Hand-over after Tuesday's visit to a builder of crop-spraying multirotors. They match motors, propellers and electronics themselves, arm by arm, and want to stop. Smaller builders and repair dealers ask for the same thing from our catalogue.

They need a ready-wired propulsion module for the end of one arm: electric motor, folding 31 inch propeller turning clockwise from above, speed controller, red and green navigation light, and a fixing to the arm.

- Thrust: 7 kg in steady hover on about 820 W; 186 N (19 kg) at full power and 4,500 rpm.
- Supply: 14-cell battery, 44 to 61 V; controller good for 100 A briefly. Throttle by pulse or CAN; the motor stops if the signal is lost.
- Arm: their carbon tube, 40 mm outside and 37 mm inside, which may be cross-drilled. Battery and signal leads run inside it and reach 800 mm from its end.
- Mass: at most 1.7 kg with leads, without the tube.
- Height: at most 140 mm overall. For transport the blades fold by hand along the arm, within 200 mm across it.
- Weather: -30 to 50 °C, spray and dust, hosed down after work (IPX6; no dust rating asked).
- Rotating parts balanced to G6.3.
- Blades and light lens can be changed in the field with hand tools.

Volume is 3,000 a year. Dealers will pay about 320 dollars, so works cost must stay under 170.

We assemble, wind and test in house, and have our own turning, milling and printing. Around us are suppliers for extrusion, sheet metal, forging, castings of all kinds, composites lay-up, plastics and rubber moulding, stamping, grinding, heat treatment, plating, circuit boards and cable sets.

## Design

**What the thrust asks of the motor**

Hover at 7 kg is 69 N and full power is 186 N. Thrust goes with speed squared, so hover needs about 4,500 × √(69/186) = 2,740 rpm. I take 2.4 N m there and 6.4 N m at 4,500 rpm, or 690 W and 3.0 kW at the shaft. The ideal power for 69 N through a 0.48 m² disc is about 530 W, so the propeller must reach about 77%, which is demanding.

A small fast motor with a reducer would save copper, but it adds gears and oil seals to something that lives in spray. I go direct: an outrunner with a stator 81 mm across and 20 mm high. Peak torque then means 6.4 / 0.0405 = 158 N round the air gap, or 31 kPa over its area, and hover only 12 kPa.

Wound for 115 rpm/V, the motor gives 0.083 N m/A, so the peak takes 77 A. At 4,500 rpm it generates 39 V. A nearly empty battery at 44 V leaves 5 V for losses, which is tight. The estimated 3,900 W input draws 89 A at 44 V, inside the 100 A that the controller may take briefly.

**Where it all sits on the arm**

The motor could stand beyond the tube's end. A motor radius further out, 186 N would bend the tube at the mouth of a 47 mm socket with 186 × (46 + 47) mm = 17 N m. I put the shaft over the tube instead, 10 mm inside its end, and the same thrust gives 186 × 37 mm = 6.9 N m. Three M3 screws close a split bore on the tube, and two M3 screws through its sides stop it turning.

The controller could lie between tube and motor, but it is 30 mm high and the module already reaches 127 mm, so it would break the 140 mm limit. It goes behind the motor, on top of the tube and under the propeller's wash. The blades' lowest edge passes about 19 mm over it at rest. Its tray is screwed to two ears on the mount and to a strap 128 mm behind the shaft. It touches the tube only through a rubber pad.

**Holding a blade that pulls 2.7 kN**

At 4,500 rpm a blade of about 77 g, centred near 158 mm from the shaft, pulls with 0.077 × 0.158 × 471² = 2.7 kN. A bolt tightened straight through the root would pinch the blade or work loose. So the M4 bolt clamps hub and bridge on a hardened steel sleeve. The fork gap is 9.4 mm for a stack of root and two washers of 9.0 mm, and the blade turns on the sleeve through a bronze bush. The pull alone gives 2,700 / 48 mm² = 56 MPa of double shear in the sleeve; the lift's moment adds to it.

An O-ring in the hub takes up the 0.4 mm and gives steady friction. Posts on the hub stop each fold at 94.5 degrees either way, enough to lay both blades along the arm.

The cost limit settles the blades. Six thousand hand-laid carbon blades a year don't fit under 170 dollars, so they are injection-moulded in glass-filled nylon, at some cost in weight and stiffness. The root must be 8 mm thick, and one shot of that thickness risks voids. I mould a core round the bush first and a skin over it.

Hub and bridge are milled from 6061-T6: they carry the pull across the shaft, and I want sound metal and close sleeve seats there.

**Rotor and stator**

The magnets clear the stator by 0.38 mm. The base is die-cast, so its stator seat and both bearing seats are turned in one chucking to keep that gap even. The two 6001 bearings sit in a tower that rises through the stator, which keeps the height down. Thrust pulls the cap up against a head on the shaft, and a screwed washer under the lower bearing holds the shaft, so no thrust hangs on the press fit. A milled comb in the cap spaces the 42 magnets in a steel ring turned from pipe.

The stack is 57 stamped sheets of 0.35 mm. With 0.2 mm sheet it would take 100. I accept more iron loss, at 4,500 / 60 × 21 = 1,575 Hz, for fewer strokes and less stacking.

**Water, heat and leads**

A sealed motor would keep the water out and the heat in. I let air through: in by a screen under the ring, up past the windings, and out of 18 windows in the cap's rim. The cap is closed on top. Coated steel, varnished coils and sealed bearings have to stand the water that gets in, though the teeth's tips stay bare.

In the controller each switch is two 100 V transistors. With 63 A rms a phase and 4 mΩ each, conduction alone is 3 × 63² × 0.002 = 24 W; with switching and warm silicon I estimate 47 W. They press through a thermal pad on a milled seat in the finned case. The board is potted, and a silicone bead closes the rim and grips the seven leads.

Battery and signal leads run over the mount's barrel, under a clamp that keeps any pull off the solder, round the tube's end and back through its bore. The power plug is 30 mm across corners and passes the 37 mm bore.

Mount, base, case and tray are aluminium die castings, milled or turned where something seats. Milling the mount from solid would cost too much at 3,000 a year. A silicone cover goes over the mount and takes knocks.

**Assembly and service**

Rotor, stator, controller and propeller are built and tested as groups. The light and the controller go on the mount, the phase leads are plugged in and sealed, and the motor closes over them. The tube slides in over the leads, then come cover, lens and underside plate, and the propeller last on four M3 screws. Blades are replaced together with their hub and bridge, as one balanced propeller on the four M3 screws. The lens pries out at a slot, which lies under the cover's nose, so the rubber has to be pushed aside first.

**Check against the note**

- 186 N at 4,500 rpm: to be tested, above all at 44 V. At 77 A the estimated 3,900 W would take 51 V, so the losses have to be worked out first, and the winding probably needs fewer turns.
- 7 kg on 820 W: to be tested; motor and controller together must reach 690 / 820 = 84%.
- Supply and 100 A: voltage not shown. The transistors stand 100 V and the capacitors 80 V against 61 V, but switching spikes have yet to be worked out; the current is to be tested hot. The bus capacitors carry full-thrust ripple only in bursts. Their ripple rating must show how long, or more of them are needed.
- Pulse or CAN, and stop on lost signal: both inputs are there; the stop is firmware, to be tested.
- Clockwise from above: met, the blades' leading edges face that way.
- Red and green light: planned on one board, but its LEDs aren't in the model yet.
- Tube: met if the tube is ground to 40 -0.1 mm for the 40.05 mm bore, which I have to ask of the builder.
- Lead reach: met. Of 1,100 mm, about 135 mm goes to the tube's end and round the turn, leaving about 960 mm against 800.
- Mass: met on paper. I aimed at 1.4 kg with a 150 g tube. My tally of pieces is heavier, about 1.53 kg with leads and without the tube, against 1.7.
- Height: met, 127 mm against 140.
- Folded width: met, 142 mm against 200 with the blades at right angles to the hub. One trailing edge lies under the other's leading edge. Folding by hand takes 0.4 / 0.357 = 1.1 N at the tip.
- IPX6 and -30 to 50 °C: to be tested. The bare tooth tips need a thin lacquer against rust first.
- G6.3: met on paper only while the blades stand in line, otherwise missed; checked on every unit, with putty in two planes of the rotor and by scraping the heavier blade. The propeller, of about 235 g, is allowed 235 × 6.3 / 471 = 3.1 g mm. A loose pair of blades is matched only to 10 g mm, so spare blades come built into their own hub and bridge, balanced as one propeller and changed on the four M3 hub screws, which makes the spare dearer. A pilot with 0.06 mm of play would let any propeller sit 0.03 mm off centre and add 7 g mm. I therefore have the pilot ground to 10 js6, with its axis within 0.0025 mm of the journals', and the hub's bore reamed to H6 after anodising. That leaves at most 0.0135 mm of play, or 1.6 g mm, and the pilot's own error adds 0.6. With the propeller balanced to 0.8 g mm on an expanding mandrel, its blades pulled out in line, the three make 3.0 g mm. At its tightest the hub is 0.0045 mm small for the pilot: the screws draw it on, and it has to be rocked off. The O-ring's 0.4 N m of friction can hold a blade out of line, which at 4,500 rpm leaves up to 0.4 / (471² × 0.035) = 0.000052 kg m, or 52 g mm, and the sleeve's friction adds to that. Against 3.1 g mm the pivots need far less friction, or a lock that sets the blades in line. Whether the blades settle into line as they run, and whether moulded blades keep their balance when damp and after folding, is to be tested.
- Field changes: met for the blades, with one key, as a balanced propeller. To be tested for the lens, since the cover hides its slot.
- Cost: not costed, so 170 dollars isn't shown; parts, tools and labour have to be added up before release. The moulded blades, the castings and the thicker stator sheet serve it.

The weakest spot is the blade's neck. Lift bends the root with up to 93 N × 0.26 m = 24 N m before the blade's own pull relieves it, and nylon softens when damp and hot. The stress that remains has to be worked out, and the neck thickened if damp nylon can't bear it. Neck and fork need a fatigue test, with damp blades at 50 °C, before anything flies.

design.py (build123d, millimetres) builds the pieces and their assembly, and ends with product, the parts list, where each made piece names the folder of its shop programs. Its other words: bodies: what moves as one, the first standing still; joins: how the copies of a body hold; joints: a tree, each at 0 in the pose drawn; holds_by: the pair that keeps a setting, or hand, or load; stops: copies that meet at the end of a range; cables: drawn only; order: each copy with the way it comes from, and how far; show: about six seconds of the product at work; stands: false if it is held, hung or bolted down; mounted: what a wall, door or bench holds; part_of: the larger machine; in_place: wound, tied or threaded where it sits; carries: the load of its use; yearly: how many are made in a year; spec: the ratings, loads, sizes and flows of such a product; drives: what moves each axis; tolerances: datums, sizes and fits that matter, by piece. Part 1 of 3:

FILE: design.py
"""Propulsion module for one arm of a farm multirotor: 8120 outrunner, folding 31 inch propeller
14S 100 A speed controller and navigation light, clamped on a 40 mm tube."""
import math
from collections import namedtuple
from functools import cache

from build123d import *


DRAFT, EDGE, LEAD_IN, STOCK = 1, 0.3, 0.5, 0.35  # STOCK: what a casting has over its machined faces
SLOPE = math.tan(math.radians(DRAFT))
PITCH = {2.5: 0.45, 3: 0.5, 4: 0.7, 5: 0.8}  # ISO metric coarse
CLEAR, BOARD_HOLE = {3: 3.4, 4: 4.5, 5: 5.5}, 2.7

# Levels over the floor; x runs outward along the tube from the motor's axis
TUBE_Z, SEAM_Z, FOOT_Z, STATOR_Z, RING_Z, CAP_Z, HUB_Z = 27, 54, 56, 65.5, 64.5, 88.5, 97.5
HUB_ANGLE, FOLDS = 87, (4, 2)

# Arm: stock carbon tube 40 x 37
TUBE_D, TUBE_BORE, TUBE_L, TUBE_END = 40, 37, 520, 10

# Stator 81 x 20, 36 slots
STATOR_D, STATOR_BORE, SLOTS, SHEET, SHEETS = 81, 58, 36, 0.35, 57
YOKE_R, TOOTH_W, SHOE_R, SLOT_GAP = 31.3, 2.8, 39.5, 2
KEY_W, KEY_H, KEY_ANGLE = 2.4, 0.7, 22.5
STACK_H = SHEET * SHEETS
COAT_T, COAT_R = 0.15, 30.7  # epoxy between steel and wire, from this radius out
COIL = ((31.5, 0.8, 1.3), (34.6, 1.45, 2), (39.2, 1.5, 2))  # radius, build beside the tooth, end turn

# Rotor, 42 poles
RING_D, RING_BORE, RING_H = 87.5, 85, CAP_Z - RING_Z
POLES, MAGNET_T, MAGNET_H, MAGNET_ARC = 42, 1.6, 20, 7
CAP_D, CAP_LOW_D, CAP_RIM_H, CAP_H, CAP_SEAT_R = 92.5, 89.5, 8, HUB_Z - CAP_Z, 23
SPIGOT_R, SPIGOT_H, CAP_PAD_R = 41.2, 3, 19.5
COMB_H, COMB_SLOT = 2.5, 5.3  # teeth under the spigot that space the magnets
PUTTY_T, PUTTY_H, PUTTY_ARC = 1.2, 0.9, 25  # a usual dab; each rotor takes what it needs
VANES, VANE_T, VANE_R, SPOKES, POCKET_R = 18, 1.6, 31, 6, 3.2
WINDOW_Z, WINDOW_H, WINDOW_CUT_R = 0.8, 6, 5.25
WINDOW_OUT_R, WINDOW_IN_R, WINDOW_SWEEP = 47, 39.1, (2.9, 1)  # ribs swell between two cuts
SHAFT_D, SHAFT_PRESS, HEAD_D, HEAD_H, PILOT_D, PILOT_H, RELIEF_D, RELIEF_W = 12, 0.04, 16, 2, 10, 3, 11.6, 1
BEARING_D, BEARING_W, BEARING_RING_D, BEARING_PRESS = 28, 8, 17.1, 0.02  # 6001, seat N7
BEARING_Z = (FOOT_Z + 2.5, CAP_Z - BEARING_W)
SPACER_D, SPACER_BORE, SPACER_L, RETAINER_H = 15, 12.1, BEARING_Z[1] - BEARING_Z[0] - BEARING_W, 3.5
SHAFT_FOOT = BEARING_Z[0] + 0.5 - CAP_Z

# Motor base, from its feet
TOWER_R, TOWER_H, LAND_D, REGISTER_D, REGISTER_H = 16.3, CAP_Z - FOOT_Z, 25, 42, 2
SEAT_D, SEAT_Z, SEAT_IN_R, SHOULDER_R = STATOR_BORE - 0.05, STATOR_Z - FOOT_Z, 27.1, 30.5
ARMS, ARM_T, ARM_Z, FOOT_R, FOOT_D, FOOT_H = 8, 2.4, 0.8, 34, 8, 6.2
RIM_R, RIM_IN_R, RIM_Z, RIM_H = 43.2, 41.2, 4.5, 1.7
SCREEN_T, SCREEN_H, SCREEN_GAP, SCREEN_HOLES, SCREEN_HOLE_D, SCREEN_HOLE_Z = 0.3, 3.4, 1, 120, 1.2, 2.3
FOOT_ANGLES = (67.5, 112.5, 247.5, 292.5)
GUARD_D, GUARD_T, GUARD_DRAIN = 38, 0.25, 4

# Propeller hub, from its seat on the cap
PIVOT_R, HUB_PCD, HUB_H, HUB_X, HUB_Y, PAD_D, PAD_T = 35, 31, 10, 17.5, 15, 25, 5
KEEL_Z, KEEL_R, NUT_SLOT, NUT_DEPTH, HUB_SINK = 0.5, 6, (10, 7.1), 6.6, 5
NOTCH, NOTCH_WEB = ((8, HUB_Y + 1), (3.5, 8)), (3, 5)
POST_X, POST_Y, POST, POST_H = 17.5, 11, (6, 6), 7.5
ROOT_D, ROOT_T, FRICTION_D, FRICTION_T = 26, 8, 24, 0.5
SLEEVE_D, SLEEVE_PLAY, SLEEVE_BORE, SLEEVE_SEAT = 7, 0.04, 4.2, 2.4
ORING_BORE, ORING_CORD, ORING_GROOVE_W, ORING_GROOVE_H, ROOT_PLAY = 16, 2.5, 3.3, 1.5, 0.4
FORK_GAP = ROOT_PLAY + ROOT_T + 2 * FRICTION_T
SLEEVE_L, SLEEVE_RIM = FORK_GAP + 2 * SLEEVE_SEAT, (SLEEVE_BORE + SLEEVE_D) / 4
BRIDGE_Z = HUB_Z + HUB_H + FORK_GAP
BRIDGE_H, BRIDGE_PAD_T, BRIDGE_END_R = 4.5, 2, 6
BRIDGE_SIDE = ((12, 7), (18, 13))  # end of the waist, shoulder
BRIDGE_SLOT, BRIDGE_POCKET = (21, 5.5), ((13, 6.2), (28, 4.4))
FOLD_STOPS = (-94.5, 94.5)

# Blade, from its pivot: station, leading edge y z, trailing edge y z, thickness
BLADE = ((2, -12.4, 0, 12.4, 0, 7.6), (14, -13.5, 0, 13.5, -1, 7.4), (24, -16, 1, 18, -5, 6.4),
         (34, -18.5, 1.8, 24, -8, 5.2), (46, -21, 2.5, 31, -11.5, 4.5), (58, -23, 3.2, 38.5, -15, 4.4),
         (72, -24.5, 3.8, 45, -17.5, 4.4), (90, -25.2, 4.2, 46.5, -15.7, 4.3), (115, -25, 4.1, 44.5, -12.8, 4.3),
         (150, -24, 3.6, 39, -8.9, 4.1), (200, -22.5, 2.4, 31, -6.3, 3.5), (250, -21, 1.2, 24.5, -4.9, 3.1),
         (300, -18.5, 0.2, 18.5, -4.3, 2.5), (330, -17, -0.5, 15.5, -4.3, 2.1), (338, -16.5, -0.8, 15, -4.4, 2),
         (342, -14.5, -1.8, 15, -4.8, 2), (346, -8, -4.3, 15.7, -6.5, 1.9), (356.5, 11, -13, 20, -13.6, 1.5))
CAMBER, TRAILING_T, NECK = 0.045, 0.6, (14, 50)  # the camber offsets the lift's nose-up twist, so the blade keeps its pitch at full speed
# The neck's core: station, from and to in shares of the chord, thickness
CORE = ((6, 0.17, 0.8, 3.5), (14, 0.15, 0.8, 3.6), (20, 0.15, 0.78, 3.1), (27, 0.15, 0.7, 2.3), (34, 0.17, 0.58, 1.6), (42, 0.2, 0.5, 1.2))
CORE_D, CORE_T = 23.8, 4
BUSH_D, BUSH_FLANGE_D, BUSH_FLANGE_T, BUSH_KEYS, BUSH_KEY_D, BUSH_KEY_R = 10, 22, 2, 6, 4, 7.8

# Mount, from the tube's axis under the motor
BARREL_R, BORE_D, STOP_D, MOUNT_REAR, BARREL_END, FRONT_X, FRONT_T = 22.5, 40.05, 37, -37, 12.5, 32.5, 4
SEAT_TOP, REGISTER_DEPTH, SHELF_Z, SHELF_X, SHELF_Y = FOOT_Z - TUBE_Z, 2.3, 23, 18.5, 36.5
CAST_TOP = SEAT_TOP + STOCK
WALL_Y, WALL_IN_Y, WALL_FOOT, GUTTER_Z, FRONT_TOP = 23.4, 19.6, -4, 14, 19
LUG_X, LUG_Y, LUG_Z, LUG_FLANK, SLIT_W = -17, 11, -25.5, ((11.1, -22.2), (21, -11)), 3
CLAMP_X, CLAMP_Y, CLAMP_Z, SPOT_D, KEY_HOLE_D = (-12, -3, 6), 8, -22.7, 6, 4
EAR_X, EAR_Y, EAR_R, EAR_T = -45, 22.2, 3.6, 4.5
CHIN_X, CHIN_Y, CHIN_Z, CHIN_T = 22.5, 10, -22.5, 6
SOCKET_D, SOCKET_OUT_D, SOCKET_L, GROOVE_D, GROOVE_X, GROOVE_W = 32.8, 36, 5.5, 33.9, 34.3, 2
LEDGE_D, PRY_W, PRY_X = 30.8, 4, 32.9  # the lens's seat, and a slot under it for a blade and for water
COVER_SCREW_X, COVER_SCREW_Z, COVER_SCREW_Y = (-33.5, 25.5), 23.5, 26
COLLAR_BORE, COLLAR_D, COLLAR_H = 3.2, 4.5, 1.5  # spacers that stop a screw from crushing rubber
GRIP_X, GRIP_Y, GRIP_Z, GRIP_BOSS_Y, GRIP_BOSS_W = -27, 16.8, 22.5, 14.5, 6.4  # seats of the lead clamp
GRIP_R, GRIP_T, GRIP_W, GRIP_END, GRIP_FOOT, GRIP_BITE = 26.9, 2.4, 9, 19.3, 3, 0.5

# Cover, from the same point
COVER_WALL, DRUM_R, DRUM_Z, DRUM_TOP, DRUM_CONE, COVER_BLEND = 1.8, 44, 15.5, 33, (30.5, 10), 3
KEEL = ((15, -24.5), (27, -12), (32.8, 17))  # floor, bilge and shoulder, y z
CHIN_CONE = ((36, KEEL[0][1]), (DRUM_R, -19.5))
FACET = ((32.5, 27, -12), (36.6, 24.4, -12), (26.5, 32.3, 14.5))
WING_FROM, WING_X, WING_IN, WING_TOP = -28.5, -64, 4, 30
WING_EDGE = ((-26.6, -30), (-36, -12), (-62.5, 14), (WING_X, 19))
NOSE, NOSE_LIP, NOSE_BLEND = ((34, 23.2), (49.7, 19.2)), 2.4, 4  # x, radius
RIM_NOTCH, RIM_NOTCH_STEP, SCREW_POCKET_W, SIDE_HOLE_D = (8, 3), 30, 7.5, 6
SKID_X, SKID_Y, SKID_T, SKID_H, SKID_SINK, SKID_SCREWS = (-19, 30.5), 13, 1.5, 4.5, 1.85, ((26, -5.5), (26, 5.5))
DRAIN_X, DRAIN_D = 16, 2
WING_RIB_X, COVER_RIB_T, COVER_RIB_GAP = -53, 2, 0.2  # ribs that steady the drum and the wings

# Light
LENS_D, LENS_FACE, LENS_WALL, PILLOW_PITCH, PILLOW_D, PILLOW_H = 32, 50.3, 1.8, 3.3, 3, 0.35
SEAL_D, SEAL_BORE, SEAL_T, SEAL_SET, LIGHT_PAD_T = 30.6, 27.6, 2, 1.4, 1.8
BARB, BARB_W, BARB_CREST, BARB_LEAD = 0.7, 7, 0.3, 30
LENS_X, LIGHT_X = FRONT_X + SEAL_SET, FRONT_X + COLLAR_H
LIGHT_D, LIGHT_T, LIGHT_SCREWS, LIGHT_CABLE = 27.4, 1, ((6.5, 6.5), (-6.5, -6.5)), (-7.5, 7.5)  # y z
LIGHT_PLUG_D, LIGHT_PLUG_L, LIGHT_PLUG_X, LIGHT_PASS_D, LIGHT_PASS = 6, 24, -13, 6.6, (-6.3, 6.3)  # the plug passes the front plate

# Controller, from the seam under the case
ESC_REAR, ESC_Y, ESC_FRONT_R, ESC_ROOM_X = -153, 24, 45.5, -48
CORNER_X, CORNER_Y, HORN = (-146.5, -60), 25.1, ((-148, 14.5), (-140, 12))  # posts at the corners; the rear ones rise over the deck
CASE_H, LEDGE_H, PLATEAU_H, FIN_H, ROOF_T = 12, 16, 21.5, 18, 2
LEDGE_X, PLATEAU_X, PLATEAU_Y = (-103, -62.5), (-100.8, -63.2), 17.8
FINS, FIN_PITCH, FIN_T, RIBS, RIB_PITCH, RIB_X, RIB_T = 7, 5.2, 2.6, 6, 6.4, -81.5, 1.8
FIN_ROWS = (((-149, CASE_H), (-145, FIN_H), (-134.5, FIN_H), (-132.5, CASE_H)),
            ((-130.5, CASE_H), (-129.3, FIN_H), (-119.2, FIN_H), (-117.2, CASE_H)),
            ((-115.2, CASE_H), (-114.2, FIN_H), (-107, FIN_H), (-103.5, PLATEAU_H), (-99.5, PLATEAU_H), (-99.5, CASE_H)),
            ((-64.5, CASE_H), (-64.5, PLATEAU_H), (-61.5, PLATEAU_H), (-54, 14.5), (-44, 14), (-43, CASE_H)))
TRAY_Z, TRAY_FLOOR, TUBE_GAP, CLOSE_X, CLOSE_Y = -8.5, 1.8, 0.4, (-150, -57), 21.8
CLOSE_SCREWS = [(x, s * CLOSE_Y) for x in CLOSE_X for s in (-1, 1)]
BEAD_W, BEAD_H, BEAD_GROOVE_W, BEAD_GROOVE_H = 1.2, 2, 2, 1.5  # squeezed a quarter when the rims meet
BEAD_INSET, BEAD_BYPASS, CASE_LAP, TRAY_LAP = 1.7, 3.3, 1.1, 1.8  # from the bead's middle to the outside, a screw and each room
STRAP_X, STRAP_Y, STRAP_W, STRAP_T, STRAP_EAR_T, STRAP_TOP, STRAP_LUG_T, STRAP_FOOT = -128, 28, 6, 3, 4.5, SEAM_Z + TRAY_Z - TUBE_Z, 5, 4.5
BUTTRESS_W, BUTTRESS_TOP = 12, -1
STRAP_PLAY = 0.6  # the tube lies on the bottom of a slightly wider seat
SADDLE_D, SADDLE_T, SADDLE_SET = 12, 2, 1.5  # rubber pad between tray and tube
GROMMET_Y, GROMMET_Z, GROMMET_SQUEEZE, LEAD_GRIP = 17.6, (-4.4, 3.2), 0.45, 0.4
BOARD_Z, BOARD_T, BOARD_X, BOARD_Y, BOARD_NECK_Y, BOARD_WIDE_X = 3.9, 1.6, (-149.5, -51), 20.5, 15.5, (-144.5, -62)
BOARD_SCREWS = ((-146.2, -6.75), (-146.2, 6.75), (-100.2, -17.2), (-100.2, 17.2), (-54.5, 0))
PHASE_Y, FET_X, FET_APART, FET = (-13.5, 0, 13.5), (-109, -127.4), 6.2, (6, 5, 0.8)  # in pairs, cooled through their metal tops
FETS = [(x, y + s * FET_APART / 2) for y in PHASE_Y for x in FET_X for s in (-1, 1)]
THERMAL_PAD, THERMAL_R, THERMAL_X, THERMAL_SET = (25, 39, 1), 3, sum(FET_X) / 2, 0.75
CAPACITORS, CAPACITOR = [(-82 + i * 11, s * 7) for i in (-1, 0, 1) for s in (-1, 1)], (10, 12.5)
POTTING_Z, BOARD_HEAD = 0.5, (2.4, 1.45)  # it is filled nearly to the rim, over the screws' heads
POWER_D, TAIL_D, SIGNAL_D, LIGHT_CABLE_D = 4.2, 3, 3.2, 3  # 12 AWG for battery and phases, sleeved winding ends, five cores, three cores
Lead = namedtuple("Lead", "d pad pad_l grommet lane")  # its solder pad under the board, its y z in the grommet, its y on the barrel
LEADS = {"plus": Lead(POWER_D, (-70, 8.2), 12, (4.5, -0.6), 3.8), "minus": Lead(POWER_D, (-70, -8.2), 12, (-4.5, -0.6), -3.8),
         **{phase: Lead(POWER_D, (-124.5, y + 3), 11, grommet, on_top)
            for phase, y, grommet, on_top in zip("UVW", PHASE_Y, ((-9.4, -1.6), (9.4, -1.6), (14, -2)), (-8.1, 8.1, 12.1))},
         "signal": Lead(SIGNAL_D, (-66, 0), 3, (0, -0.6), 0), "light": Lead(LIGHT_CABLE_D, (-65, -15), 3, (-13.9, -1.6), -12.6)}
PHASE_RUN = ((-102, -2.2), (-62, -3.2))  # x z; the phase leads pass under the board's parts and the battery leads
BULLET_D, BULLET_L, BULLET_X, BULLET_Y = 6.2, 24, -7, {"U": -10.3, "V": 10.3, "W": 16.2}
TAIL_R, TAIL_ANGLES = 38.5, (-16.5, 0, 16.5)
POWER_PLUG, POWER_PINS, SIGNAL_PLUG, PLUG_X = (27.4, 15.2, 40), 7, (8, 5.2, 14), (-460, -420)

X, Y, Z = Vector(1, 0, 0), Vector(0, 1, 0), Vector(0, 0, 1)
LOW = (Align.CENTER, Align.CENTER, Align.MIN)
Drilled = namedtuple("Drilled", "at along d depth tap tap_depth", defaults=(0, 0))


def polar(r, degrees):
    return r * math.cos(math.radians(degrees)), r * math.sin(math.radians(degrees))


def tapped(at, along, m, thread, depth=None):
    return Drilled(tuple(at), tuple(along), round(m - PITCH[m], 2), depth or thread + 3 * PITCH[m], m, thread)


FEET = [polar(FOOT_R, a) for a in FOOT_ANGLES]
HUB_SCREWS = [polar(HUB_PCD / 2, a) for a in (45, 135, 225, 315)]
PIVOTS = [(PIVOT_R, 0), (-PIVOT_R, 0)]
EARS = [(EAR_X, s * EAR_Y) for s in (-1, 1)]
GRIP_SCREWS = [(GRIP_X, s * GRIP_Y) for s in (-1, 1)]
EAR_TOP = SEAM_Z + TRAY_Z - TUBE_Z
LOCK_Y, PAD_R = 24.5, 3.4
MOUNT_HOLES = [
    *[Drilled((x, y, SEAT_TOP), (0, 0, -1), CLEAR[4], 7) for x, y in FEET],
    *[Drilled((x, y, EAR_TOP), (0, 0, -1), CLEAR[3], 5.5) for x, y in EARS],
    *[tapped((x, s * COVER_SCREW_Y, COVER_SCREW_Z), (0, -s, 0), 3, 7.5) for x in COVER_SCREW_X for s in (-1, 1)],
    *[tapped((0, s * LOCK_Y, 0), (0, -s, 0), 3, 6) for s in (-1, 1)],
    *[tapped((x, y, GRIP_Z), (0, 0, -1), 2.5, 4) for x, y in GRIP_SCREWS],
    *[tapped((x, y, CHIN_Z), (0, 0, 1), 3, 7.2) for x, y in SKID_SCREWS],
    *[tapped((FRONT_X, y, z), (-1, 0, 0), 2.5, 5.6) for y, z in LIGHT_SCREWS],
    Drilled((FRONT_X, *LIGHT_PASS), (-1, 0, 0), LIGHT_PASS_D, 5.5),
]
CLAMP_HOLES = [hole for x in CLAMP_X for hole in (Drilled((x, -CLAMP_Y, CLAMP_Z), (0, 1, 0), 3.2, CLAMP_Y - 0.5),
                                                 tapped((x, -CLAMP_Y, CLAMP_Z), (0, 1, 0), 3, 17, 18))]
BUSH_HOLES = [Drilled((*polar(BUSH_KEY_R, k * 360 / BUSH_KEYS), BUSH_FLANGE_T / 2), (0, 0, -1), BUSH_KEY_D, BUSH_FLANGE_T + 0.5) for k in range(BUSH_KEYS)]
CAP_HOLES = [tapped((x, y, WINDOW_Z), Z, 3, CAP_H - WINDOW_Z) for x, y in HUB_SCREWS]
BASE_HOLES = [tapped((x, y, 0), Z, 4, FOOT_H + 1.5) for x, y in FEET]
CASE_HOLES = [*[tapped((x, y, 0), Z, 3, 6.5) for x, y in CLOSE_SCREWS],
              *[tapped((x, y, BOARD_Z + BOARD_T), Z, 2.5, 4.2, 5) for x, y in BOARD_SCREWS]]
TRAY_HOLES = [*[Drilled((x, y, TRAY_Z), tuple(Z), 3.2, 9.5) for x, y in CLOSE_SCREWS],
              *[Drilled((STRAP_X, s * STRAP_Y, TRAY_Z), tuple(Z), CLEAR[3], 5.5) for s in (-1, 1)],
              *[tapped((x, y, TRAY_Z), Z, 3, 1.2 - TRAY_Z) for x, y in EARS]]


def outline(points, plane=Plane.XY, radius=0, corners=None):
    """A closed polygon as a sketch; all its corners, or those numbered, are rounded on request."""
    with BuildSketch(plane) as sketch:
        with BuildLine():
            Polyline(*points, close=True)
        make_face()
        if radius:
            fillet([sketch.vertices().sort_by_distance(points[k])[0] for k in corners] if corners else sketch.vertices(), radius)
    return sketch.sketch


def plate(x0, x1, y0, y1, z, radius=0):
    return outline([(x0, y0), (x1, y0), (x1, y1), (x0, y1)], Plane.XY.offset(z), radius)


def both_sides(points):
    return [*points, *[(-a, b) for a, b in reversed(points)]]


def drill(holes):
    """Cuts holes with their drill points; a thread is plain at its major diameter."""
    for h in holes:
        r, point = h.d / 2, h.d / 2 / math.tan(math.radians(59))
        thread = [(h.tap / 2, -0.3), (h.tap / 2, h.tap_depth), (r, h.tap_depth)] if h.tap else [(r, -0.3)]
        way = Plane(h.at, z_dir=h.along)
        section = Plane(h.at, x_dir=way.x_dir, z_dir=-way.y_dir)
        revolve(outline([(0, -0.3), *thread, (r, h.depth), (0, h.depth + point)], section), Axis(h.at, h.along), mode=Mode.SUBTRACT)


def threads(holes):
    return [{"male": False, "d": h.tap, "pitch": PITCH[h.tap], "from": list(h.at),
             "to": list(Vector(h.at) + Vector(h.along) * h.tap_depth)} for h in holes if h.tap]


def turned(profile, radius=0, corners=None):
    """A solid of revolution about z from (radius, z) corners."""
    with BuildPart() as part:
        revolve(outline(profile, Plane.XZ, radius, corners), Axis.Z)
    return part.part


def bush(bore, d, h, edge=0):
    if not edge:
        return turned([(bore / 2, 0), (d / 2, 0), (d / 2, h), (bore / 2, h)])
    return turned([(bore / 2, 0), (d / 2 - edge, 0), (d / 2, edge), (d / 2, h - edge), (d / 2 - edge, h), (bore / 2, h)])


# ---------------------------------------------------------------- stator

def slot_outline(reach=STATOR_D / 2 + 1, coat=0):
    """One slot between two parallel teeth, centred on +x, open at the air gap."""
    half, gap = 180 / SLOTS, SLOT_GAP / 2 - coat
    def flank(r):
        return polar(r, half - math.degrees(math.asin((TOOTH_W / 2 + coat) / r)))
    side = [flank(YOKE_R + coat), flank(SHOE_R - 0.1 - coat), (SHOE_R + 0.3 - coat, gap), (reach, gap)]
    return [*[(x, -y) for x, y in side], *reversed(side)]


def toothed_ring(bore, coat=0):
    with BuildSketch() as sketch:
        Circle(STATOR_D / 2)
        Circle(bore / 2, mode=Mode.SUBTRACT)
        with PolarLocations(0, SLOTS, 180 / SLOTS):
            Polygon(*slot_outline(coat=coat), align=None, mode=Mode.SUBTRACT)
    return sketch.sketch


def make_lamination():
    with BuildPart() as part:
        with BuildSketch():
            add(toothed_ring(STATOR_BORE))
            with PolarLocations(STATOR_BORE / 2, 1, KEY_ANGLE):
                Rectangle(2 * KEY_H, KEY_W)
        extrude(amount=SHEET)
    return part.part


def make_insulation():
    """Lines the slots and covers both ends of the bonded stack; the teeth's tips and the yoke's seat stay bare."""
    with BuildPart() as part:
        extrude(toothed_ring(2 * COAT_R, COAT_T), STACK_H / 2 + COAT_T, both=True)
        extrude(toothed_ring(STATOR_BORE), STACK_H / 2, both=True, mode=Mode.SUBTRACT)
    return part.part


def make_coil():
    """Eight turns of two 0.71 wires on the tooth that points along +x: ten wires lie in the first layer, and six in a second at the slot's wide end."""
    width, height = TOOTH_W + 2 * COAT_T, STACK_H + 2 * COAT_T
    with BuildPart() as part:
        for r, build, end in COIL:
            with BuildSketch(Plane.YZ.offset(r)):
                RectangleRounded(width + 2 * build, height + 2 * end, end)
        loft(ruled=True)
        with Locations((YOKE_R, 0, 0)):
            Box(20, width + 0.02, height + 0.02, mode=Mode.SUBTRACT)
    return part.part


def base_cored_bore():
    """The bore as cast, from the foot up; it is narrowest where its two cores meet."""
    core, land = BEARING_D / 2 - STOCK, LAND_D / 2 - STOCK
    low, high = BEARING_Z[0] - FOOT_Z + BEARING_W - STOCK, BEARING_Z[1] - FOOT_Z + STOCK
    return [(core, -REGISTER_H - STOCK), (core - 0.25, low), (land - 0.25, low), (land - 0.3, low + 2), (land, high), (core - 0.2, high), (core, TOWER_H + STOCK)]


@cache
def base_casting():
    """Its die parts at the spokes' underside within the stator seat, and at the rim's underside outside it."""
    top, register, half = SEAT_Z + STACK_H, REGISTER_D / 2 + STOCK, ARM_T / 2
    tower_foot, seat_foot = TOWER_R + (TOWER_H - RIM_Z) * SLOPE, SEAT_D / 2 + STOCK + STACK_H * SLOPE
    with BuildPart() as part:
        # Bearing tower on its register flange
        add(turned([*base_cored_bore(), (TOWER_R, TOWER_H + STOCK), (tower_foot, RIM_Z + 1.5), (tower_foot + 1, RIM_Z - 1),
                    (register + 0.1, ARM_Z), (register, -REGISTER_H - STOCK)]))
        # Stator seat with its shoulder
        add(turned([(SEAT_IN_R - top * SLOPE, ARM_Z), (SHOULDER_R - 0.1, ARM_Z), (SHOULDER_R, RIM_Z), (SHOULDER_R - 0.1, SEAT_Z + STOCK),
                    (seat_foot, SEAT_Z + STOCK), (SEAT_D / 2 + STOCK, top), (SEAT_IN_R, top)]))
        # Rim for the air screen
        add(turned([(RIM_IN_R, RIM_Z), (RIM_R + STOCK + 0.05, RIM_Z), (RIM_R + STOCK, RIM_Z + RIM_H), (RIM_IN_R + 0.05, RIM_Z + RIM_H)]))
        # Spokes, which run on under the windings as arms
        with BuildPart(mode=Mode.PRIVATE) as spoke:
            extrude(outline(both_sides([(half, ARM_Z), (half - top * SLOPE, top)]), Plane.YZ), SHOULDER_R, X)
            side = [(TOWER_R, ARM_Z), (SEAT_IN_R + 1, ARM_Z), (SEAT_IN_R + 1, top - 8), (TOWER_R, top - 1)]
            extrude(outline(side, Plane.XZ), ARM_T, both=True, mode=Mode.INTERSECT)
        with BuildPart(mode=Mode.PRIVATE) as arm:
            extrude(outline(both_sides([(half - 0.15, ARM_Z + 0.2), (half, RIM_Z), (half - 0.05, FOOT_H - 0.2)]), Plane.YZ), RIM_R, X)
            side = [(SEAT_D / 2, ARM_Z), (FOOT_R + 3, ARM_Z), (RIM_IN_R + 0.5, RIM_Z + 0.1), (RIM_IN_R + 0.5, FOOT_H), (SEAT_D / 2, FOOT_H)]
            extrude(outline(side, Plane.XZ), ARM_T, both=True, mode=Mode.INTERSECT)
        with PolarLocations(0, ARMS, KEY_ANGLE):
            add([spoke.part, arm.part])
        with Locations(*FEET):
            add(turned([(0, -STOCK), (FOOT_D / 2 - 0.1, -STOCK), (FOOT_D / 2, RIM_Z), (FOOT_D / 2 - 0.05, FOOT_H), (0, FOOT_H)]))
        # Keyway for the laminations
        with Locations(Rotation(0, 0, KEY_ANGLE)):
            floor = STATOR_BORE / 2 - KEY_H - 0.1
            add(extrude(plate(floor, floor + 3, -KEY_W / 2 - 0.1, KEY_W / 2 + 0.1, SEAT_Z - 0.2), STACK_H + 1, Z, taper=-0.5, mode=Mode.PRIVATE), mode=Mode.SUBTRACT)
    return part.part


def base_bore():
    """Both bearing seats and the land between them, from the foot up."""
    seat, land, low, high = (BEARING_D - BEARING_PRESS) / 2, LAND_D / 2, BEARING_Z[0] - FOOT_Z + BEARING_W, BEARING_Z[1] - FOOT_Z
    return [(seat + 0.5, -REGISTER_H), (seat, 0.5 - REGISTER_H), (seat, low), (land, low), (land, high), (seat, high),
            (seat, TOWER_H - 0.5), (seat + 0.5, TOWER_H)]


def base_seat():
    """The stator's seat with its lead-in and shoulder, from the top down."""
    top = SEAT_Z + STACK_H
    return [(SEAT_D / 2 - 0.5, top), (SEAT_D / 2, top - 0.5), (SEAT_D / 2, SEAT_Z), (RIM_R, SEAT_Z)]


def base_register():
    """The spigot that centres the motor in the mount, from its end up."""
    r = REGISTER_D / 2 - 0.02
    return [(r - 0.5, -REGISTER_H), (r, 0.5 - REGISTER_H), (r, 0), (RIM_R, 0)]


def make_base():
    with BuildPart() as part:
        add(base_casting())
        envelope = [*base_bore(), (SEAT_D / 2 - 0.5, TOWER_H), *base_seat(), *reversed(base_register())]
        add(turned(envelope), mode=Mode.INTERSECT)
        drill(BASE_HOLES)
    return part.part


def make_screen():
    span = 360 - math.degrees(SCREEN_GAP / RIM_R)
    with BuildPart() as part:
        revolve(outline([(RIM_R, 0), (RIM_R + SCREEN_T, 0), (RIM_R + SCREEN_T, SCREEN_H), (RIM_R, SCREEN_H)], Plane.XZ), Axis.Z, span)
        with Locations((0, 0, SCREEN_HOLE_Z)), PolarLocations(RIM_R, SCREEN_HOLES, span / SCREEN_HOLES / 2, span):
            Cylinder(SCREEN_HOLE_D / 2, 2, rotation=(0, 90, 0), mode=Mode.SUBTRACT)
    return part.part


def make_guard():
    """Self-adhesive; keeps the leads off the turning foot of the shaft, and peels off for a change of bearings."""
    return bush(GUARD_DRAIN, GUARD_D, GUARD_T)


# ---------------------------------------------------------------- rotor

def ring_profile():
    bore, r = RING_BORE / 2, RING_D / 2
    return [(bore + EDGE, 0), (r - 0.2, 0), (r, 0.2), (r, RING_H), (bore + EDGE, RING_H), (bore, RING_H - EDGE), (bore, EDGE)]


def make_ring():
    return turned(ring_profile())


def in_the_ring(thickness, height, arc):
    """A segment that lies in the rotor ring's bore, centred on +x."""
    outer = RING_BORE / 2 - 0.02
    with BuildPart() as part:
        revolve(outline([(outer - thickness, 0), (outer, 0), (outer, height), (outer - thickness, height)], Plane.XZ.rotated((0, 0, -arc / 2))), Axis.Z, arc)
    return part.part


def make_magnet():
    return in_the_ring(MAGNET_T, MAGNET_H, MAGNET_ARC)


def make_putty():
    return in_the_ring(PUTTY_T, PUTTY_H, PUTTY_ARC)


def cap_profile():
    bore, spigot, race, low = SHAFT_D / 2, RING_BORE / 2 - 0.02, HEAD_D / 2, -SPIGOT_H - COMB_H
    return [(bore, 0), (race, 0), (race, WINDOW_Z), (SPIGOT_R, WINDOW_Z), (SPIGOT_R, low), (spigot - 0.4, low),
            (spigot, low + 0.4), (spigot, 0), (CAP_LOW_D / 2, 0), (CAP_D / 2, CAP_RIM_H), (CAP_SEAT_R, CAP_H), (race + 0.2, CAP_H),
            (race + 0.2, CAP_H - HEAD_H), (bore + 0.5, CAP_H - HEAD_H), (bore, CAP_H - HEAD_H - 0.5)]


def cap_pocket():
    """The air room between two spokes, centred on +x; two short vanes reach into it."""
    with BuildSketch() as sketch:
        Circle(SPIGOT_R)
        Circle(CAP_PAD_R, mode=Mode.SUBTRACT)
        Polygon((0, 0), polar(60, -180 / SPOKES), polar(60, 180 / SPOKES), align=None, mode=Mode.INTERSECT)
        with PolarLocations(0, 2, -180 / SPOKES, 720 / SPOKES):
            Rectangle(2 * CAP_D, VANE_T, mode=Mode.SUBTRACT)
        with PolarLocations(VANE_R + 10, 2, -180 / VANES, 720 / VANES):
            SlotOverall(20, VANE_T, mode=Mode.SUBTRACT)
        corners = [v for v in sketch.vertices() if any(abs(Vector(v).length - r) < 0.01 for r in (SPIGOT_R, CAP_PAD_R))]
        fillet(corners, POCKET_R)
    return sketch.sketch


def make_cap():
    """Closed on top; the vanes under it throw the cooling air out through the rim."""
    with BuildPart() as part:
        add(turned(cap_profile()))
        with BuildSketch(Plane.XY.offset(WINDOW_Z)):
            with PolarLocations(0, SPOKES):
                add(cap_pocket())
        extrude(amount=WINDOW_H, mode=Mode.SUBTRACT)
        for r, sweep in zip((WINDOW_OUT_R, WINDOW_IN_R), WINDOW_SWEEP):
            with BuildSketch(Plane.XY.offset(WINDOW_Z)):
                with PolarLocations(0, VANES), Locations((polar(r, sweep)[0], 0)):
                    SlotCenterToCenter(2 * polar(r, sweep)[1], 2 * WINDOW_CUT_R, rotation=90)
            extrude(amount=WINDOW_H, mode=Mode.SUBTRACT)
        # A slot for each magnet, which sets its pitch and height and takes its torque
        with BuildSketch(Plane.XY.offset(-SPIGOT_H)):
            with PolarLocations(SPIGOT_R, POLES):
                Rectangle(COMB_SLOT, COMB_SLOT)
        extrude(amount=-COMB_H, mode=Mode.SUBTRACT)
        drill(CAP_HOLES)
    return part.part


def shaft_profile():
    """From the foot: the journal for both bearings, the cap's seat between two grinding reliefs, the head and the hub's pilot."""
    journal, seat, relief, head = (SHAFT_D - 0.01) / 2, (SHAFT_D + SHAFT_PRESS) / 2, RELIEF_D / 2, CAP_H - HEAD_H
    pilot, top = PILOT_D / 2, CAP_H + PILOT_H  # no play is drawn: it alone centres the propeller
    return [(journal - LEAD_IN, SHAFT_FOOT), (journal, SHAFT_FOOT + LEAD_IN), (journal, -RELIEF_W / 2), (relief, -RELIEF_W / 2), (relief, RELIEF_W / 2),
            (seat, RELIEF_W / 2), (seat, head - RELIEF_W), (relief, head - RELIEF_W), (relief, head), (HEAD_D / 2, head),
            (HEAD_D / 2, CAP_H - 0.2), (pilot, CAP_H - 0.2), (pilot, top - LEAD_IN), (pilot - LEAD_IN, top)]


SHAFT_HOLE = tapped((0, 0, SHAFT_FOOT), Z, 5, 10, 13)


def make_shaft():
    """Its head lies over the cap, so thrust never hangs on the press fit."""
    with BuildPart() as part:
        add(turned([(0, SHAFT_FOOT), *shaft_profile(), (0, CAP_H + PILOT_H)]))
        drill([SHAFT_HOLE])
    return part.part


def make_spacer():
    return bush(SPACER_BORE, SPACER_D, SPACER_L, EDGE)


def retainer_profile():
    hole, sink = CLEAR[5] / 2, 5.6  # ISO 10642 M5 head
    return [(sink, 0), (HEAD_D / 2 - EDGE, 0), (HEAD_D / 2, EDGE), (HEAD_D / 2, RETAINER_H), (hole, RETAINER_H), (hole, sink - hole)]


def make_retainer():
    return turned(retainer_profile())


# ---------------------------------------------------------------- propeller

def fork_outline(shoulder, end_r, waist=None):
    """A bar with a round end at each pivot, widest at its shoulders."""
    dx, dy = shoulder[0] - PIVOT_R, shoulder[1]
    touch = math.degrees(math.atan2(dy, dx) - math.acos(end_r / math.hypot(dx, dy)))
    tangent = (PIVOT_R + polar(end_r, touch)[0], polar(end_r, touch)[1])
    side = both_sides([tangent, shoulder, *([waist] if waist else [])])
    with BuildSketch() as sketch:
        with BuildLine():
            Polyline(*side)
            Polyline(*[(x, -y) for x, y in side])
            for s in (-1, 1):
                ThreePointArc((s * tangent[0], tangent[1]), (s * (PIVOT_R + end_r), 0), (s * tangent[0], -tangent[1]))
        make_face()
        if waist:
            fillet([v for v in sketch.vertices() if abs(abs(v.X) - waist[0]) < 0.01], 3.5)
        fillet([v for v in sketch.vertices() if abs(abs(v.X) - shoulder[0]) < 0.01], 2)
    return sketch.sketch


def hub_outline():
    return fork_outline((HUB_X, HUB_Y), PAD_D / 2)


def hub_keel():
    """The narrower underside: a seat on the cap, and a spine to each lock nut."""
    return fork_outline((HUB_X, HUB_Y), KEEL_R)


def hub_notch(side):
    (x0, y0), (x1, y1) = NOTCH
    with BuildSketch() as sketch:
        add(outline([(x, side * y) for x, y in both_sides([(x0, y0 + 4), (x0, y0), (x1, y1)])]))
        fillet([v for v in sketch.vertices() if abs(v.Y) < y1 + 0.01], 2.2)
    return sketch.sketch


def hub_posts():
    """They stop the folding blades."""
    with BuildSketch() as sketch:
        with GridLocations(2 * POST_X, 2 * POST_Y, 2, 2):
            RectangleRounded(*POST, 1.5)
    return sketch.sketch


def nut_slots():
    with BuildSketch() as sketch:
        with Locations(*PIVOTS):
            RectangleRounded(*NUT_SLOT, 2.2)
    return sketch.sketch


def ring_grooves():
    """Each holds the O-ring that presses a blade's root and its two washers up against the bridge."""
    mean = (ORING_BORE + ORING_CORD) / 2
    with BuildSketch() as sketch:
        with Locations(*PIVOTS):
            Circle(mean + ORING_GROOVE_W / 2)
            Circle(mean - ORING_GROOVE_W / 2, mode=Mode.SUBTRACT)
    return sketch.sketch


def make_hub():
    with BuildPart() as part:
        extrude(hub_keel(), HUB_H - PAD_T, Z)
        extrude(Pos(0, 0, HUB_H - PAD_T) * hub_outline(), PAD_T, Z)
        # The spines stand clear of the cap
        for s in (-1, 1):
            extrude(plate(s * CAP_SEAT_R, s * 50, -20, 20, 0), KEEL_Z, Z, mode=Mode.SUBTRACT)
            extrude(hub_notch(s), NOTCH_WEB[0], Z, mode=Mode.SUBTRACT)
            extrude(Pos(0, 0, NOTCH_WEB[1]) * hub_notch(s), HUB_H, Z, mode=Mode.SUBTRACT)
        extrude(Pos(0, 0, HUB_H) * hub_posts(), POST_H, Z)
        extrude(nut_slots(), NUT_DEPTH, Z, mode=Mode.SUBTRACT)
        extrude(Pos(0, 0, HUB_H) * ring_grooves(), ORING_GROOVE_H, -Z, mode=Mode.SUBTRACT)
        with Locations((0, 0, HUB_H)):
            Hole(PILOT_D / 2)
            with Locations(*HUB_SCREWS):
                CounterBoreHole(CLEAR[3] / 2, 3, HUB_SINK)
            with Locations(*PIVOTS):
                CounterBoreHole(SLEEVE_BORE / 2, SLEEVE_D / 2, SLEEVE_SEAT)
        Cone(PILOT_D / 2 + 0.4, PILOT_D / 2, 0.4, align=LOW, mode=Mode.SUBTRACT)
        with Locations(*[(x, y, HUB_H - EDGE) for x, y in PIVOTS]):
            Cone(SLEEVE_D / 2, SLEEVE_D / 2 + EDGE, EDGE, align=LOW, mode=Mode.SUBTRACT)
    return part.part


def bridge_spine():
    return fork_outline(BRIDGE_SIDE[1], BRIDGE_END_R, BRIDGE_SIDE[0])


def bridge_outline():
    return fork_outline(BRIDGE_SIDE[1], PAD_D / 2, BRIDGE_SIDE[0])


def bridge_slot():
    with BuildSketch() as sketch:
        SlotOverall(*BRIDGE_SLOT)
    return sketch.sketch


def bridge_pockets():
    (x0, y0), (x1, y1) = BRIDGE_POCKET
    with BuildSketch() as sketch:
        with PolarLocations(0, 2):
            add(outline([(x0, -y0), (x1, -y1), (x1, y1), (x0, y0)], radius=2.5))
    return sketch.sketch


def make_bridge():
    with BuildPart() as part:
        extrude(bridge_outline(), BRIDGE_PAD_T, Z)
        extrude(bridge_spine(), BRIDGE_H, Z)
        extrude(bridge_slot(), BRIDGE_H, Z, mode=Mode.SUBTRACT)
        extrude(Pos(0, 0, BRIDGE_PAD_T) * bridge_pockets(), BRIDGE_H, Z, mode=Mode.SUBTRACT)
        with Locations(*PIVOTS):
            Hole(SLEEVE_BORE / 2)
            Cylinder(SLEEVE_D / 2, SLEEVE_SEAT, align=LOW, mode=Mode.SUBTRACT)
            Cone(SLEEVE_D / 2 + EDGE, SLEEVE_D / 2, EDGE, align=LOW, mode=Mode.SUBTRACT)
    return part.part


def make_sleeve():
    """Hardened; the bolt clamps hub and bridge solid on it, and it carries its blade's pull, 2.7 kN at 4,500 rpm."""
    return bush(SLEEVE_BORE, SLEEVE_D - SLEEVE_PLAY, SLEEVE_L, EDGE)


def make_friction_washer():
    return bush(SLEEVE_D + 0.3, FRICTION_D, FRICTION_T)


def blade_row(x):
    """The blade's sizes at any station, on curves that never overshoot the listed rows."""
    def rate(k, i):
        return (BLADE[k + 1][i] - BLADE[k][i]) / (BLADE[k + 1][0] - BLADE[k][0])
    def slope(k, i):
        a, b = rate(max(k - 1, 0), i), rate(min(k, len(BLADE) - 2), i)
        return 2 * a * b / (a + b) if a * b > 0 else 0
    k = max(j for j in range(len(BLADE) - 1) if BLADE[j][0] <= x)
    h = BLADE[k + 1][0] - BLADE[k][0]
    t = (x - BLADE[k][0]) / h
    return [(1 + 2 * t) * (1 - t) ** 2 * BLADE[k][i] + t * (1 - t) ** 2 * h * slope(k, i)
            + t * t * (3 - 2 * t) * BLADE[k + 1][i] + t * t * (t - 1) * h * slope(k + 1, i) for i in range(1, 6)]


# The wing and its turned-down tip are lofted apart, each through steps that change only gradually
BLADE_STATIONS = ((2, 8, 14, 20, 27, 34, 42, 50, 59, 68, 78, 90, 104, 120, 140, 162, 186, 210, 234, 258, 280, 300, 318, 334),
                  (334, 336, 338, 340, 342, 344, 346, 348, 350, 352, 354, BLADE[-1][0]))


def wing_share(x):
    share = min(max((x - NECK[0]) / (NECK[1] - NECK[0]), 0), 1)
    return share * share * (3 - 2 * share)


def mean_line(x, s):
    """Midway between back and face, at that share of the chord from the nose."""
    y0, z0, y1, z1, _ = blade_row(x)
    camber = wing_share(x) * CAMBER * math.hypot(y1 - y0, z1 - z0)
    return Vector(x, y0 + s * (y1 - y0), z0 + s * (z1 - z0) + camber * 4 * s * (1 - s))


def airfoil(x):
    """Points from the trailing edge over the back to the nose and home along the face: an oval at the neck, a cambered NACA section outboard."""
    thick, wing = blade_row(x)[-1], wing_share(x)
    edge = TRAILING_T + (1 - wing) * 0.25 * thick
    points = []
    for k in range(-12, 13):
        s = (k / 12) ** 2 * (2 - abs(k) / 12)
        naca = 5 * (0.2969 * s ** 0.5 - 0.126 * s - 0.3516 * s ** 2 + 0.2843 * s ** 3 - 0.1036 * s ** 4)
        oval = 0.5 * (4 * s * (1 - s)) ** 0.4 if s < 0.5 else 0.5 * (1 - (2 * s - 1) ** 4)
        half = (wing * naca + (1 - wing) * oval) * (thick - s * edge) + s * edge / 2
        points.append(mean_line(x, s) - Z * math.copysign(half, k))
    return points


def root_bush_profile():
    """From the bore's lower edge round the outside."""
    bore, r, flange, end, web = SLEEVE_D / 2, BUSH_D / 2, BUSH_FLANGE_D / 2, ROOT_T / 2, BUSH_FLANGE_T / 2
    half = [(bore, end - EDGE), (bore + EDGE, end), (r, end), (r, web), (flange, web)]
    return [*[(x, -z) for x, z in half], *reversed(half)]


@cache
def make_root_bush():
    """The blade's core is moulded round it and through its flange. It runs on the sleeve, and passes on both the blade's pull and its flap moment."""
    with BuildPart() as part:
        add(turned(root_bush_profile()))
        drill(BUSH_HOLES)
    return part.part


def core_spine(x, first, last, thick):
    """Across the core: its leading edge, three points on the blade's mean line, and its trailing edge."""
    middle = [mean_line(x, s) for s in (first, (first + last) / 2, last)]
    return [middle[0] - Y * thick / 4, *middle, middle[-1] + Y * thick / 4]


@cache
def make_root_core():
    """The first shot, round the bush. The second shot fuses on it, so the neck is solid although neither is thick enough to leave voids."""
    def section(row):
        nose, *middle, tail = core_spine(*row)
        half = Z * row[-1] / 2
        return Wire.make_polygon([nose, *[p + half for p in middle], tail, *[p - half for p in reversed(middle)]])
    r, lean = CORE_D / 2, CORE_T / 2 * SLOPE
    with BuildPart() as part:
        add(turned([(0, -CORE_T / 2), (r - lean, -CORE_T / 2), (r, 0), (r - lean, CORE_T / 2), (0, CORE_T / 2)]))
        add(Solid.make_loft([section(row) for row in CORE], ruled=True))
        Hole(BUSH_D / 2)
        add(make_root_bush(), mode=Mode.SUBTRACT)
    return part.part


@cache
def make_blade():
    """Turns clockwise seen from above; the tip is swept back and turned down."""
    def section(x):
        points = airfoil(x)
        skin = Edge.make_spline(points, parameters=list(range(len(points))))
        return Wire([skin, Edge.make_line(points[-1], points[0])])
    r, lean = ROOT_D / 2, ROOT_T / 2 * SLOPE
    wing, tip = (Solid.make_loft([section(x) for x in stations]) for stations in BLADE_STATIONS)
    with BuildPart() as part:
        add([wing, tip])
        add(turned([(0, -ROOT_T / 2), (r - lean, -ROOT_T / 2), (r, -1), (r - lean, ROOT_T / 2), (0, ROOT_T / 2)]))
        add(turned([(0, -6), (r + 2, -6), (r - 0.4, -ROOT_T / 2), (0, -ROOT_T / 2)]), mode=Mode.SUBTRACT)
        # Room for the bush and its core
        Hole(BUSH_D / 2)
        Cylinder(BUSH_FLANGE_D / 2 + EDGE, BUSH_FLANGE_T + EDGE, mode=Mode.SUBTRACT)
        add(make_root_core(), mode=Mode.SUBTRACT)
    return part.part


# ---------------------------------------------------------------- mount

def along_x(profile):
    """A solid of revolution about x from (x, radius) corners."""
    with BuildPart() as part:
        revolve(outline(profile), Axis.X)
    return part.part


@cache
def mount_rooms():
    """The cable gutter beside the barrel's crown, and the bay where the leads turn back into the tube."""
    def trough(x, floor):
        return outline(both_sides([(WALL_IN_Y - (CAST_TOP - floor) * SLOPE, floor), (WALL_IN_Y, CAST_TOP)]), Plane.YZ.offset(x))
    with BuildPart() as gutter:
        extrude(trough(MOUNT_REAR, GUTTER_Z), BARREL_END + 2 - MOUNT_REAR, X)
        add(along_x([(MOUNT_REAR - 1, 0), (MOUNT_REAR - 1, BARREL_R), (20, BARREL_R), (20, 0)]), mode=Mode.SUBTRACT)
        extrude(plate(BARREL_END - 0.9, FRONT_X - FRONT_T + 0.4, -WALL_IN_Y, WALL_IN_Y, CAST_TOP), CAST_TOP + 27, -Z, taper=DRAFT)
        extrude(trough(20, FRONT_TOP), FRONT_X - 20, X)
        for s in (-1, 1):
            seat = plate(GRIP_X - GRIP_BOSS_W / 2, GRIP_X + GRIP_BOSS_W / 2, s * GRIP_BOSS_Y, s * WALL_Y, GRIP_Z, 1)
            extrude(seat, GRIP_Z - GUTTER_Z + 1, -Z, taper=-DRAFT, mode=Mode.SUBTRACT)
    return gutter.part

@cache
def mount_casting():
    bore = BORE_D / 2
    with BuildPart() as part:
        add(along_x([(MOUNT_REAR, 0), (MOUNT_REAR, BARREL_R), (BARREL_END + 1, BARREL_R), (BARREL_END + 1, 0)]))
        # Side walls and the front plate
        wall = both_sides([(WALL_Y - (CAST_TOP - WALL_FOOT) * SLOPE, WALL_FOOT), (WALL_Y, CAST_TOP)])
        extrude(outline(wall, Plane.YZ.offset(MOUNT_REAR)), FRONT_X - MOUNT_REAR, X)
        front = both_sides([(CHIN_Y, CHIN_Z), (SOCKET_OUT_D / 2 + 0.4, -8), (SOCKET_OUT_D / 2 + 0.6, WALL_FOOT + 1)])
        extrude(outline(front, Plane.YZ.offset(FRONT_X)), FRONT_T + 1, -X)
        # Clamp lugs under the barrel; their flanks run up into the side walls, so that no thin wall carries the screws' pull
        lugs = both_sides([(LUG_Y, LUG_Z), *LUG_FLANK, (WALL_Y - 0.6, WALL_FOOT + 0.2)])
        with BuildPart(mode=Mode.PRIVATE) as lug:
            extrude(plate(LUG_X - 0.4, BARREL_END + 1, -WALL_Y - 1, WALL_Y + 1, 0), -LUG_Z, -Z, taper=DRAFT)
            extrude(outline(lugs, Plane.YZ), 2 * LUG_X, both=True, mode=Mode.INTERSECT)
        add(lug.part)
        add(mount_rooms(), mode=Mode.SUBTRACT)
        extrude(plate(CHIN_X, FRONT_X - 1, -CHIN_Y + 0.2, CHIN_Y - 0.2, CHIN_Z, 1.5), CHIN_T, Z, taper=DRAFT)
        for s in (-1, 1):
            # Shelves for the motor's feet, on ribs
            extrude(plate(-SHELF_X, SHELF_X, s * (WALL_Y - 2), s * SHELF_Y, CAST_TOP, 1), CAST_TOP - SHELF_Z, -Z, taper=DRAFT)
            for x in (-7, 7):
                with BuildPart(mode=Mode.PRIVATE) as rib:
                    extrude(plate(x - 1.4, x + 1.4, s * (WALL_Y - 2), s * SHELF_Y, SHELF_Z + 1), 14, -Z, taper=DRAFT)
                    extrude(outline([(s * 20, SHELF_Z + 2), (s * 36, SHELF_Z + 2), (s * 21, 11)], Plane.YZ), 20, both=True, mode=Mode.INTERSECT)
                add(rib.part)
            # Pads for the cover's screws and for the screws that lock the tube; the rear ones carry the ears under the controller
            (rear, front), ear = COVER_SCREW_X, EAR_TOP - EAR_T
            for x0, x1, y, z, low in ((MOUNT_REAR - 1, rear + PAD_R, COVER_SCREW_Y, COVER_SCREW_Z, ear), (-PAD_R, PAD_R, LOCK_Y, 0, -PAD_R),
                                      (front - PAD_R, front + PAD_R, COVER_SCREW_Y, COVER_SCREW_Z, COVER_SCREW_Z - PAD_R)):
                extrude(plate(x0, x1, s * (WALL_Y - 2), s * (y + (CAST_TOP - z) * SLOPE), CAST_TOP), CAST_TOP - low, -Z, taper=DRAFT)
        split(bisect_by=Plane.YZ.offset(MOUNT_REAR), keep=Keep.TOP)
        with BuildSketch(Plane.XY.offset(EAR_TOP)):
            with Locations(*[(x + 6, y) for x, y in EARS]):
                SlotCenterToCenter(12, 2 * EAR_R)
            with Locations((MOUNT_REAR, 0)):
                Rectangle(20, 80, align=(Align.MIN, Align.CENTER), mode=Mode.SUBTRACT)
        extrude(amount=-EAR_T)
        # Lens socket
        mouth, ledge, socket = FRONT_X + SOCKET_L, LEDGE_D / 2 - STOCK, SOCKET_D / 2 - STOCK
        add(along_x([(FRONT_X, ledge - 0.05), (FRONT_X, SOCKET_OUT_D / 2 + 0.1), (mouth, SOCKET_OUT_D / 2), (mouth, socket),
                     (LENS_X + STOCK, socket - 0.1), (LENS_X + STOCK, ledge)]))
        # Cored bore, with the stop for the tube's end
        add(along_x([(MOUNT_REAR, 0), (MOUNT_REAR, bore - STOCK), (TUBE_END, bore - STOCK - 0.45), (TUBE_END, STOP_D / 2),
                     (BARREL_END + 2, STOP_D / 2 - 0.1), (BARREL_END + 2, 0)]), mode=Mode.SUBTRACT)
    return part.part


def make_mount():
    bore, mouth = BORE_D / 2, FRONT_X + SOCKET_L
    with BuildPart() as part:
        add(mount_casting())
        # Arm socket for a 40 mm tube, and its slit
        add(along_x([(MOUNT_REAR, 0), (MOUNT_REAR, bore + LEAD_IN), (MOUNT_REAR + LEAD_IN, bore), (TUBE_END, bore), (TUBE_END, 0)]), mode=Mode.SUBTRACT)
        extrude(plate(MOUNT_REAR - 1, BARREL_END + 1, -SLIT_W / 2, SLIT_W / 2, -17), 10, -Z, mode=Mode.SUBTRACT)
        # Seat and register for the motor
        split(bisect_by=Plane.XY.offset(SEAT_TOP), keep=Keep.BOTTOM)
        r, floor = REGISTER_D / 2, SEAT_TOP - REGISTER_DEPTH
        add(turned([(0, floor), (r, floor), (r, SEAT_TOP - LEAD_IN), (r + LEAD_IN, SEAT_TOP), (0, SEAT_TOP)]), mode=Mode.SUBTRACT)
        # Lens bore with the seal's recess, the ledge, the groove for the barbs and the pry slot
        add(along_x([(FRONT_X, 0), (FRONT_X, LEDGE_D / 2), (LENS_X, LEDGE_D / 2), (LENS_X, SOCKET_D / 2), (GROOVE_X, SOCKET_D / 2), (GROOVE_X, GROOVE_D / 2),
                     (GROOVE_X + GROOVE_W, GROOVE_D / 2), (GROOVE_X + GROOVE_W, SOCKET_D / 2), (mouth - LEAD_IN, SOCKET_D / 2),
                     (mouth, SOCKET_D / 2 + LEAD_IN), (mouth, 0)]), mode=Mode.SUBTRACT)
        with BuildSketch(Plane.YZ.offset(PRY_X)):
            Rectangle(PRY_W, SOCKET_OUT_D, align=(Align.CENTER, Align.MAX))
        extrude(amount=SOCKET_L, mode=Mode.SUBTRACT)
        # Seats for the clamp screws' heads, open below, with a gusset between each two
        with BuildSketch(Plane.XZ.offset(CLAMP_Y)):
            with Locations(*[(x, CLAMP_Z - SPOT_D / 2) for x in CLAMP_X]):
                SlotCenterToCenter(SPOT_D, SPOT_D, rotation=90)
        extrude(amount=12, mode=Mode.SUBTRACT)
        drill(MOUNT_HOLES + CLAMP_HOLES)
    return part.part


def on_barrel(y, d):
    """Where something round lies on the barrel, y z."""
    return y, math.sqrt((BARREL_R + d / 2) ** 2 - y ** 2)


def lane(name):
    return on_barrel(LEADS[name].lane, LEADS[name].d)


def make_lead_clamp():
    """An arch over the leads; the rib under it bites into the three that leave the arm, so that no pull reaches the solder. The others slide."""
    with BuildPart() as part:
        with BuildSketch(Plane.YZ):
            Circle(GRIP_R + GRIP_T)
            with Locations((0, GRIP_Z)):
                Rectangle(2 * GRIP_END, GRIP_FOOT, align=(Align.CENTER, Align.MIN))
                Rectangle(80, 80, align=(Align.CENTER, Align.MAX), mode=Mode.SUBTRACT)
            Circle(GRIP_R, mode=Mode.SUBTRACT)
        extrude(amount=GRIP_W / 2, both=True)
        with BuildSketch(Plane.YZ):
            Circle(GRIP_R + GRIP_T / 4)
            Circle(BARREL_R + SIGNAL_D - GRIP_BITE, mode=Mode.SUBTRACT)
            Rectangle(2 * LEADS["plus"].lane + POWER_D / 2, 40, align=(Align.CENTER, Align.MIN), mode=Mode.INTERSECT)
            with Locations(*[(y, z - GRIP_BITE) for y, z in map(lane, ("plus", "minus"))]):
                Circle(POWER_D / 2, mode=Mode.SUBTRACT)
        extrude(amount=GRIP_T / 2, both=True)
        with Locations((0, -GRIP_Y, GRIP_Z), (0, GRIP_Y, GRIP_Z)):
            Hole(BOARD_HOLE / 2)
    return part.part


@cache
def cover_skin(inset=0):
    """The cover's outer body; with an inset, the room in it."""
    (y0, z0), (y1, z1), (y2, z2) = KEEL
    top = DRUM_TOP + (2 if inset else 0)
    def section(x, narrower=0):
        side = [(y0 - 0.4 * inset, z0 + inset), (y1 - 1.1 * inset, z1 + 0.55 * inset), (y2 - inset, z2 + 0.2 * inset), (y2 - inset, top)]
        return outline(both_sides([(y - narrower, z) for y, z in side]), Plane.YZ.offset(x), COVER_BLEND - inset, (0, 1, -2, -1))
    (r0, _), (r1, z3) = CHIN_CONE
    with BuildPart() as bow:
        chin = [(0, z0 - 5), (r0 - 8 - 1.9 * inset, z0 - 5), (r1 - inset, z3 + 0.55 * inset), (r1 - inset, top), (0, top)]
        add(turned(chin, COVER_BLEND - inset, [2]), rotation=(0, 0, 180))
        for s in (-1, 1):
            a, b, c = (Vector(x, s * y, z) for x, y, z in FACET)
            out = (b - a).cross(c - a).normalized() * -s
            split(bisect_by=Plane(a - out * inset, z_dir=out), keep=Keep.BOTTOM)
        if not inset:
            # The nose: a cone with a round lip, blended in all round
            revolve(outline([(NOSE[0][0], 0), *NOSE, (NOSE[1][0], 0)], radius=NOSE_LIP, corners=[2]), Axis.X)
            fillet([e for e in bow.edges(Select.NEW) if e.geom_type == GeomType.BSPLINE], NOSE_BLEND)
        extrude(section(0), LENS_FACE, X, mode=Mode.INTERSECT)
    with BuildPart() as part:
        loft([section(WING_X - 1 - inset, WING_IN), section(WING_FROM), section(0)], ruled=True)
        if not inset:
            extrude(plate(WING_X - 2, 0, -40, 40, WING_TOP), 5, Z, mode=Mode.SUBTRACT)
        add(bow.part)
        # The drum under the motor
        r, z = DRUM_CONE[0] - 0.2 * inset, DRUM_CONE[1] + inset
        add(turned([(0, z), (r, z), (DRUM_R - inset, DRUM_Z + 0.7 * inset), (DRUM_R - inset, top), (0, top)]), rotation=(0, 0, 180))
    return part.part


def screw_pocket(x, side, grow=0):
    """A U, open to the rim, round one of the cover's screws."""
    with BuildSketch(Plane.XZ.offset(-side * (COVER_SCREW_Y + COVER_WALL - grow))) as sketch:
        with Locations((x, COVER_SCREW_Z + 10)):
            SlotCenterToCenter(20, SCREW_POCKET_W + 2 * grow, rotation=90)
    return sketch.sketch


@cache
def cover_room():
    """Its inside, and the window for the underside plate."""
    with BuildPart() as room:
        add(cover_skin(COVER_WALL))
        for s in (-1, 1):
            for x in COVER_SCREW_X:
                extrude(screw_pocket(x, s, COVER_WALL), 25, s * Y, mode=Mode.SUBTRACT)
            # Ribs bear on the mount's shelves and on the controller's front posts
            for x, y, low in ((0, SHELF_Y, DRUM_CONE[1]), (WING_RIB_X, CORNER_Y, 0)):
                extrude(plate(x - COVER_RIB_T / 2, x + COVER_RIB_T / 2, s * (y + COVER_RIB_GAP), s * 50, low), SEAT_TOP - low, Z, mode=Mode.SUBTRACT)
        extrude(plate(SKID_X[0] - 0.2, SKID_X[1] + 0.2, -SKID_Y - 0.2, SKID_Y + 0.2, -26, 3.2), 5, Z)
    return room.part
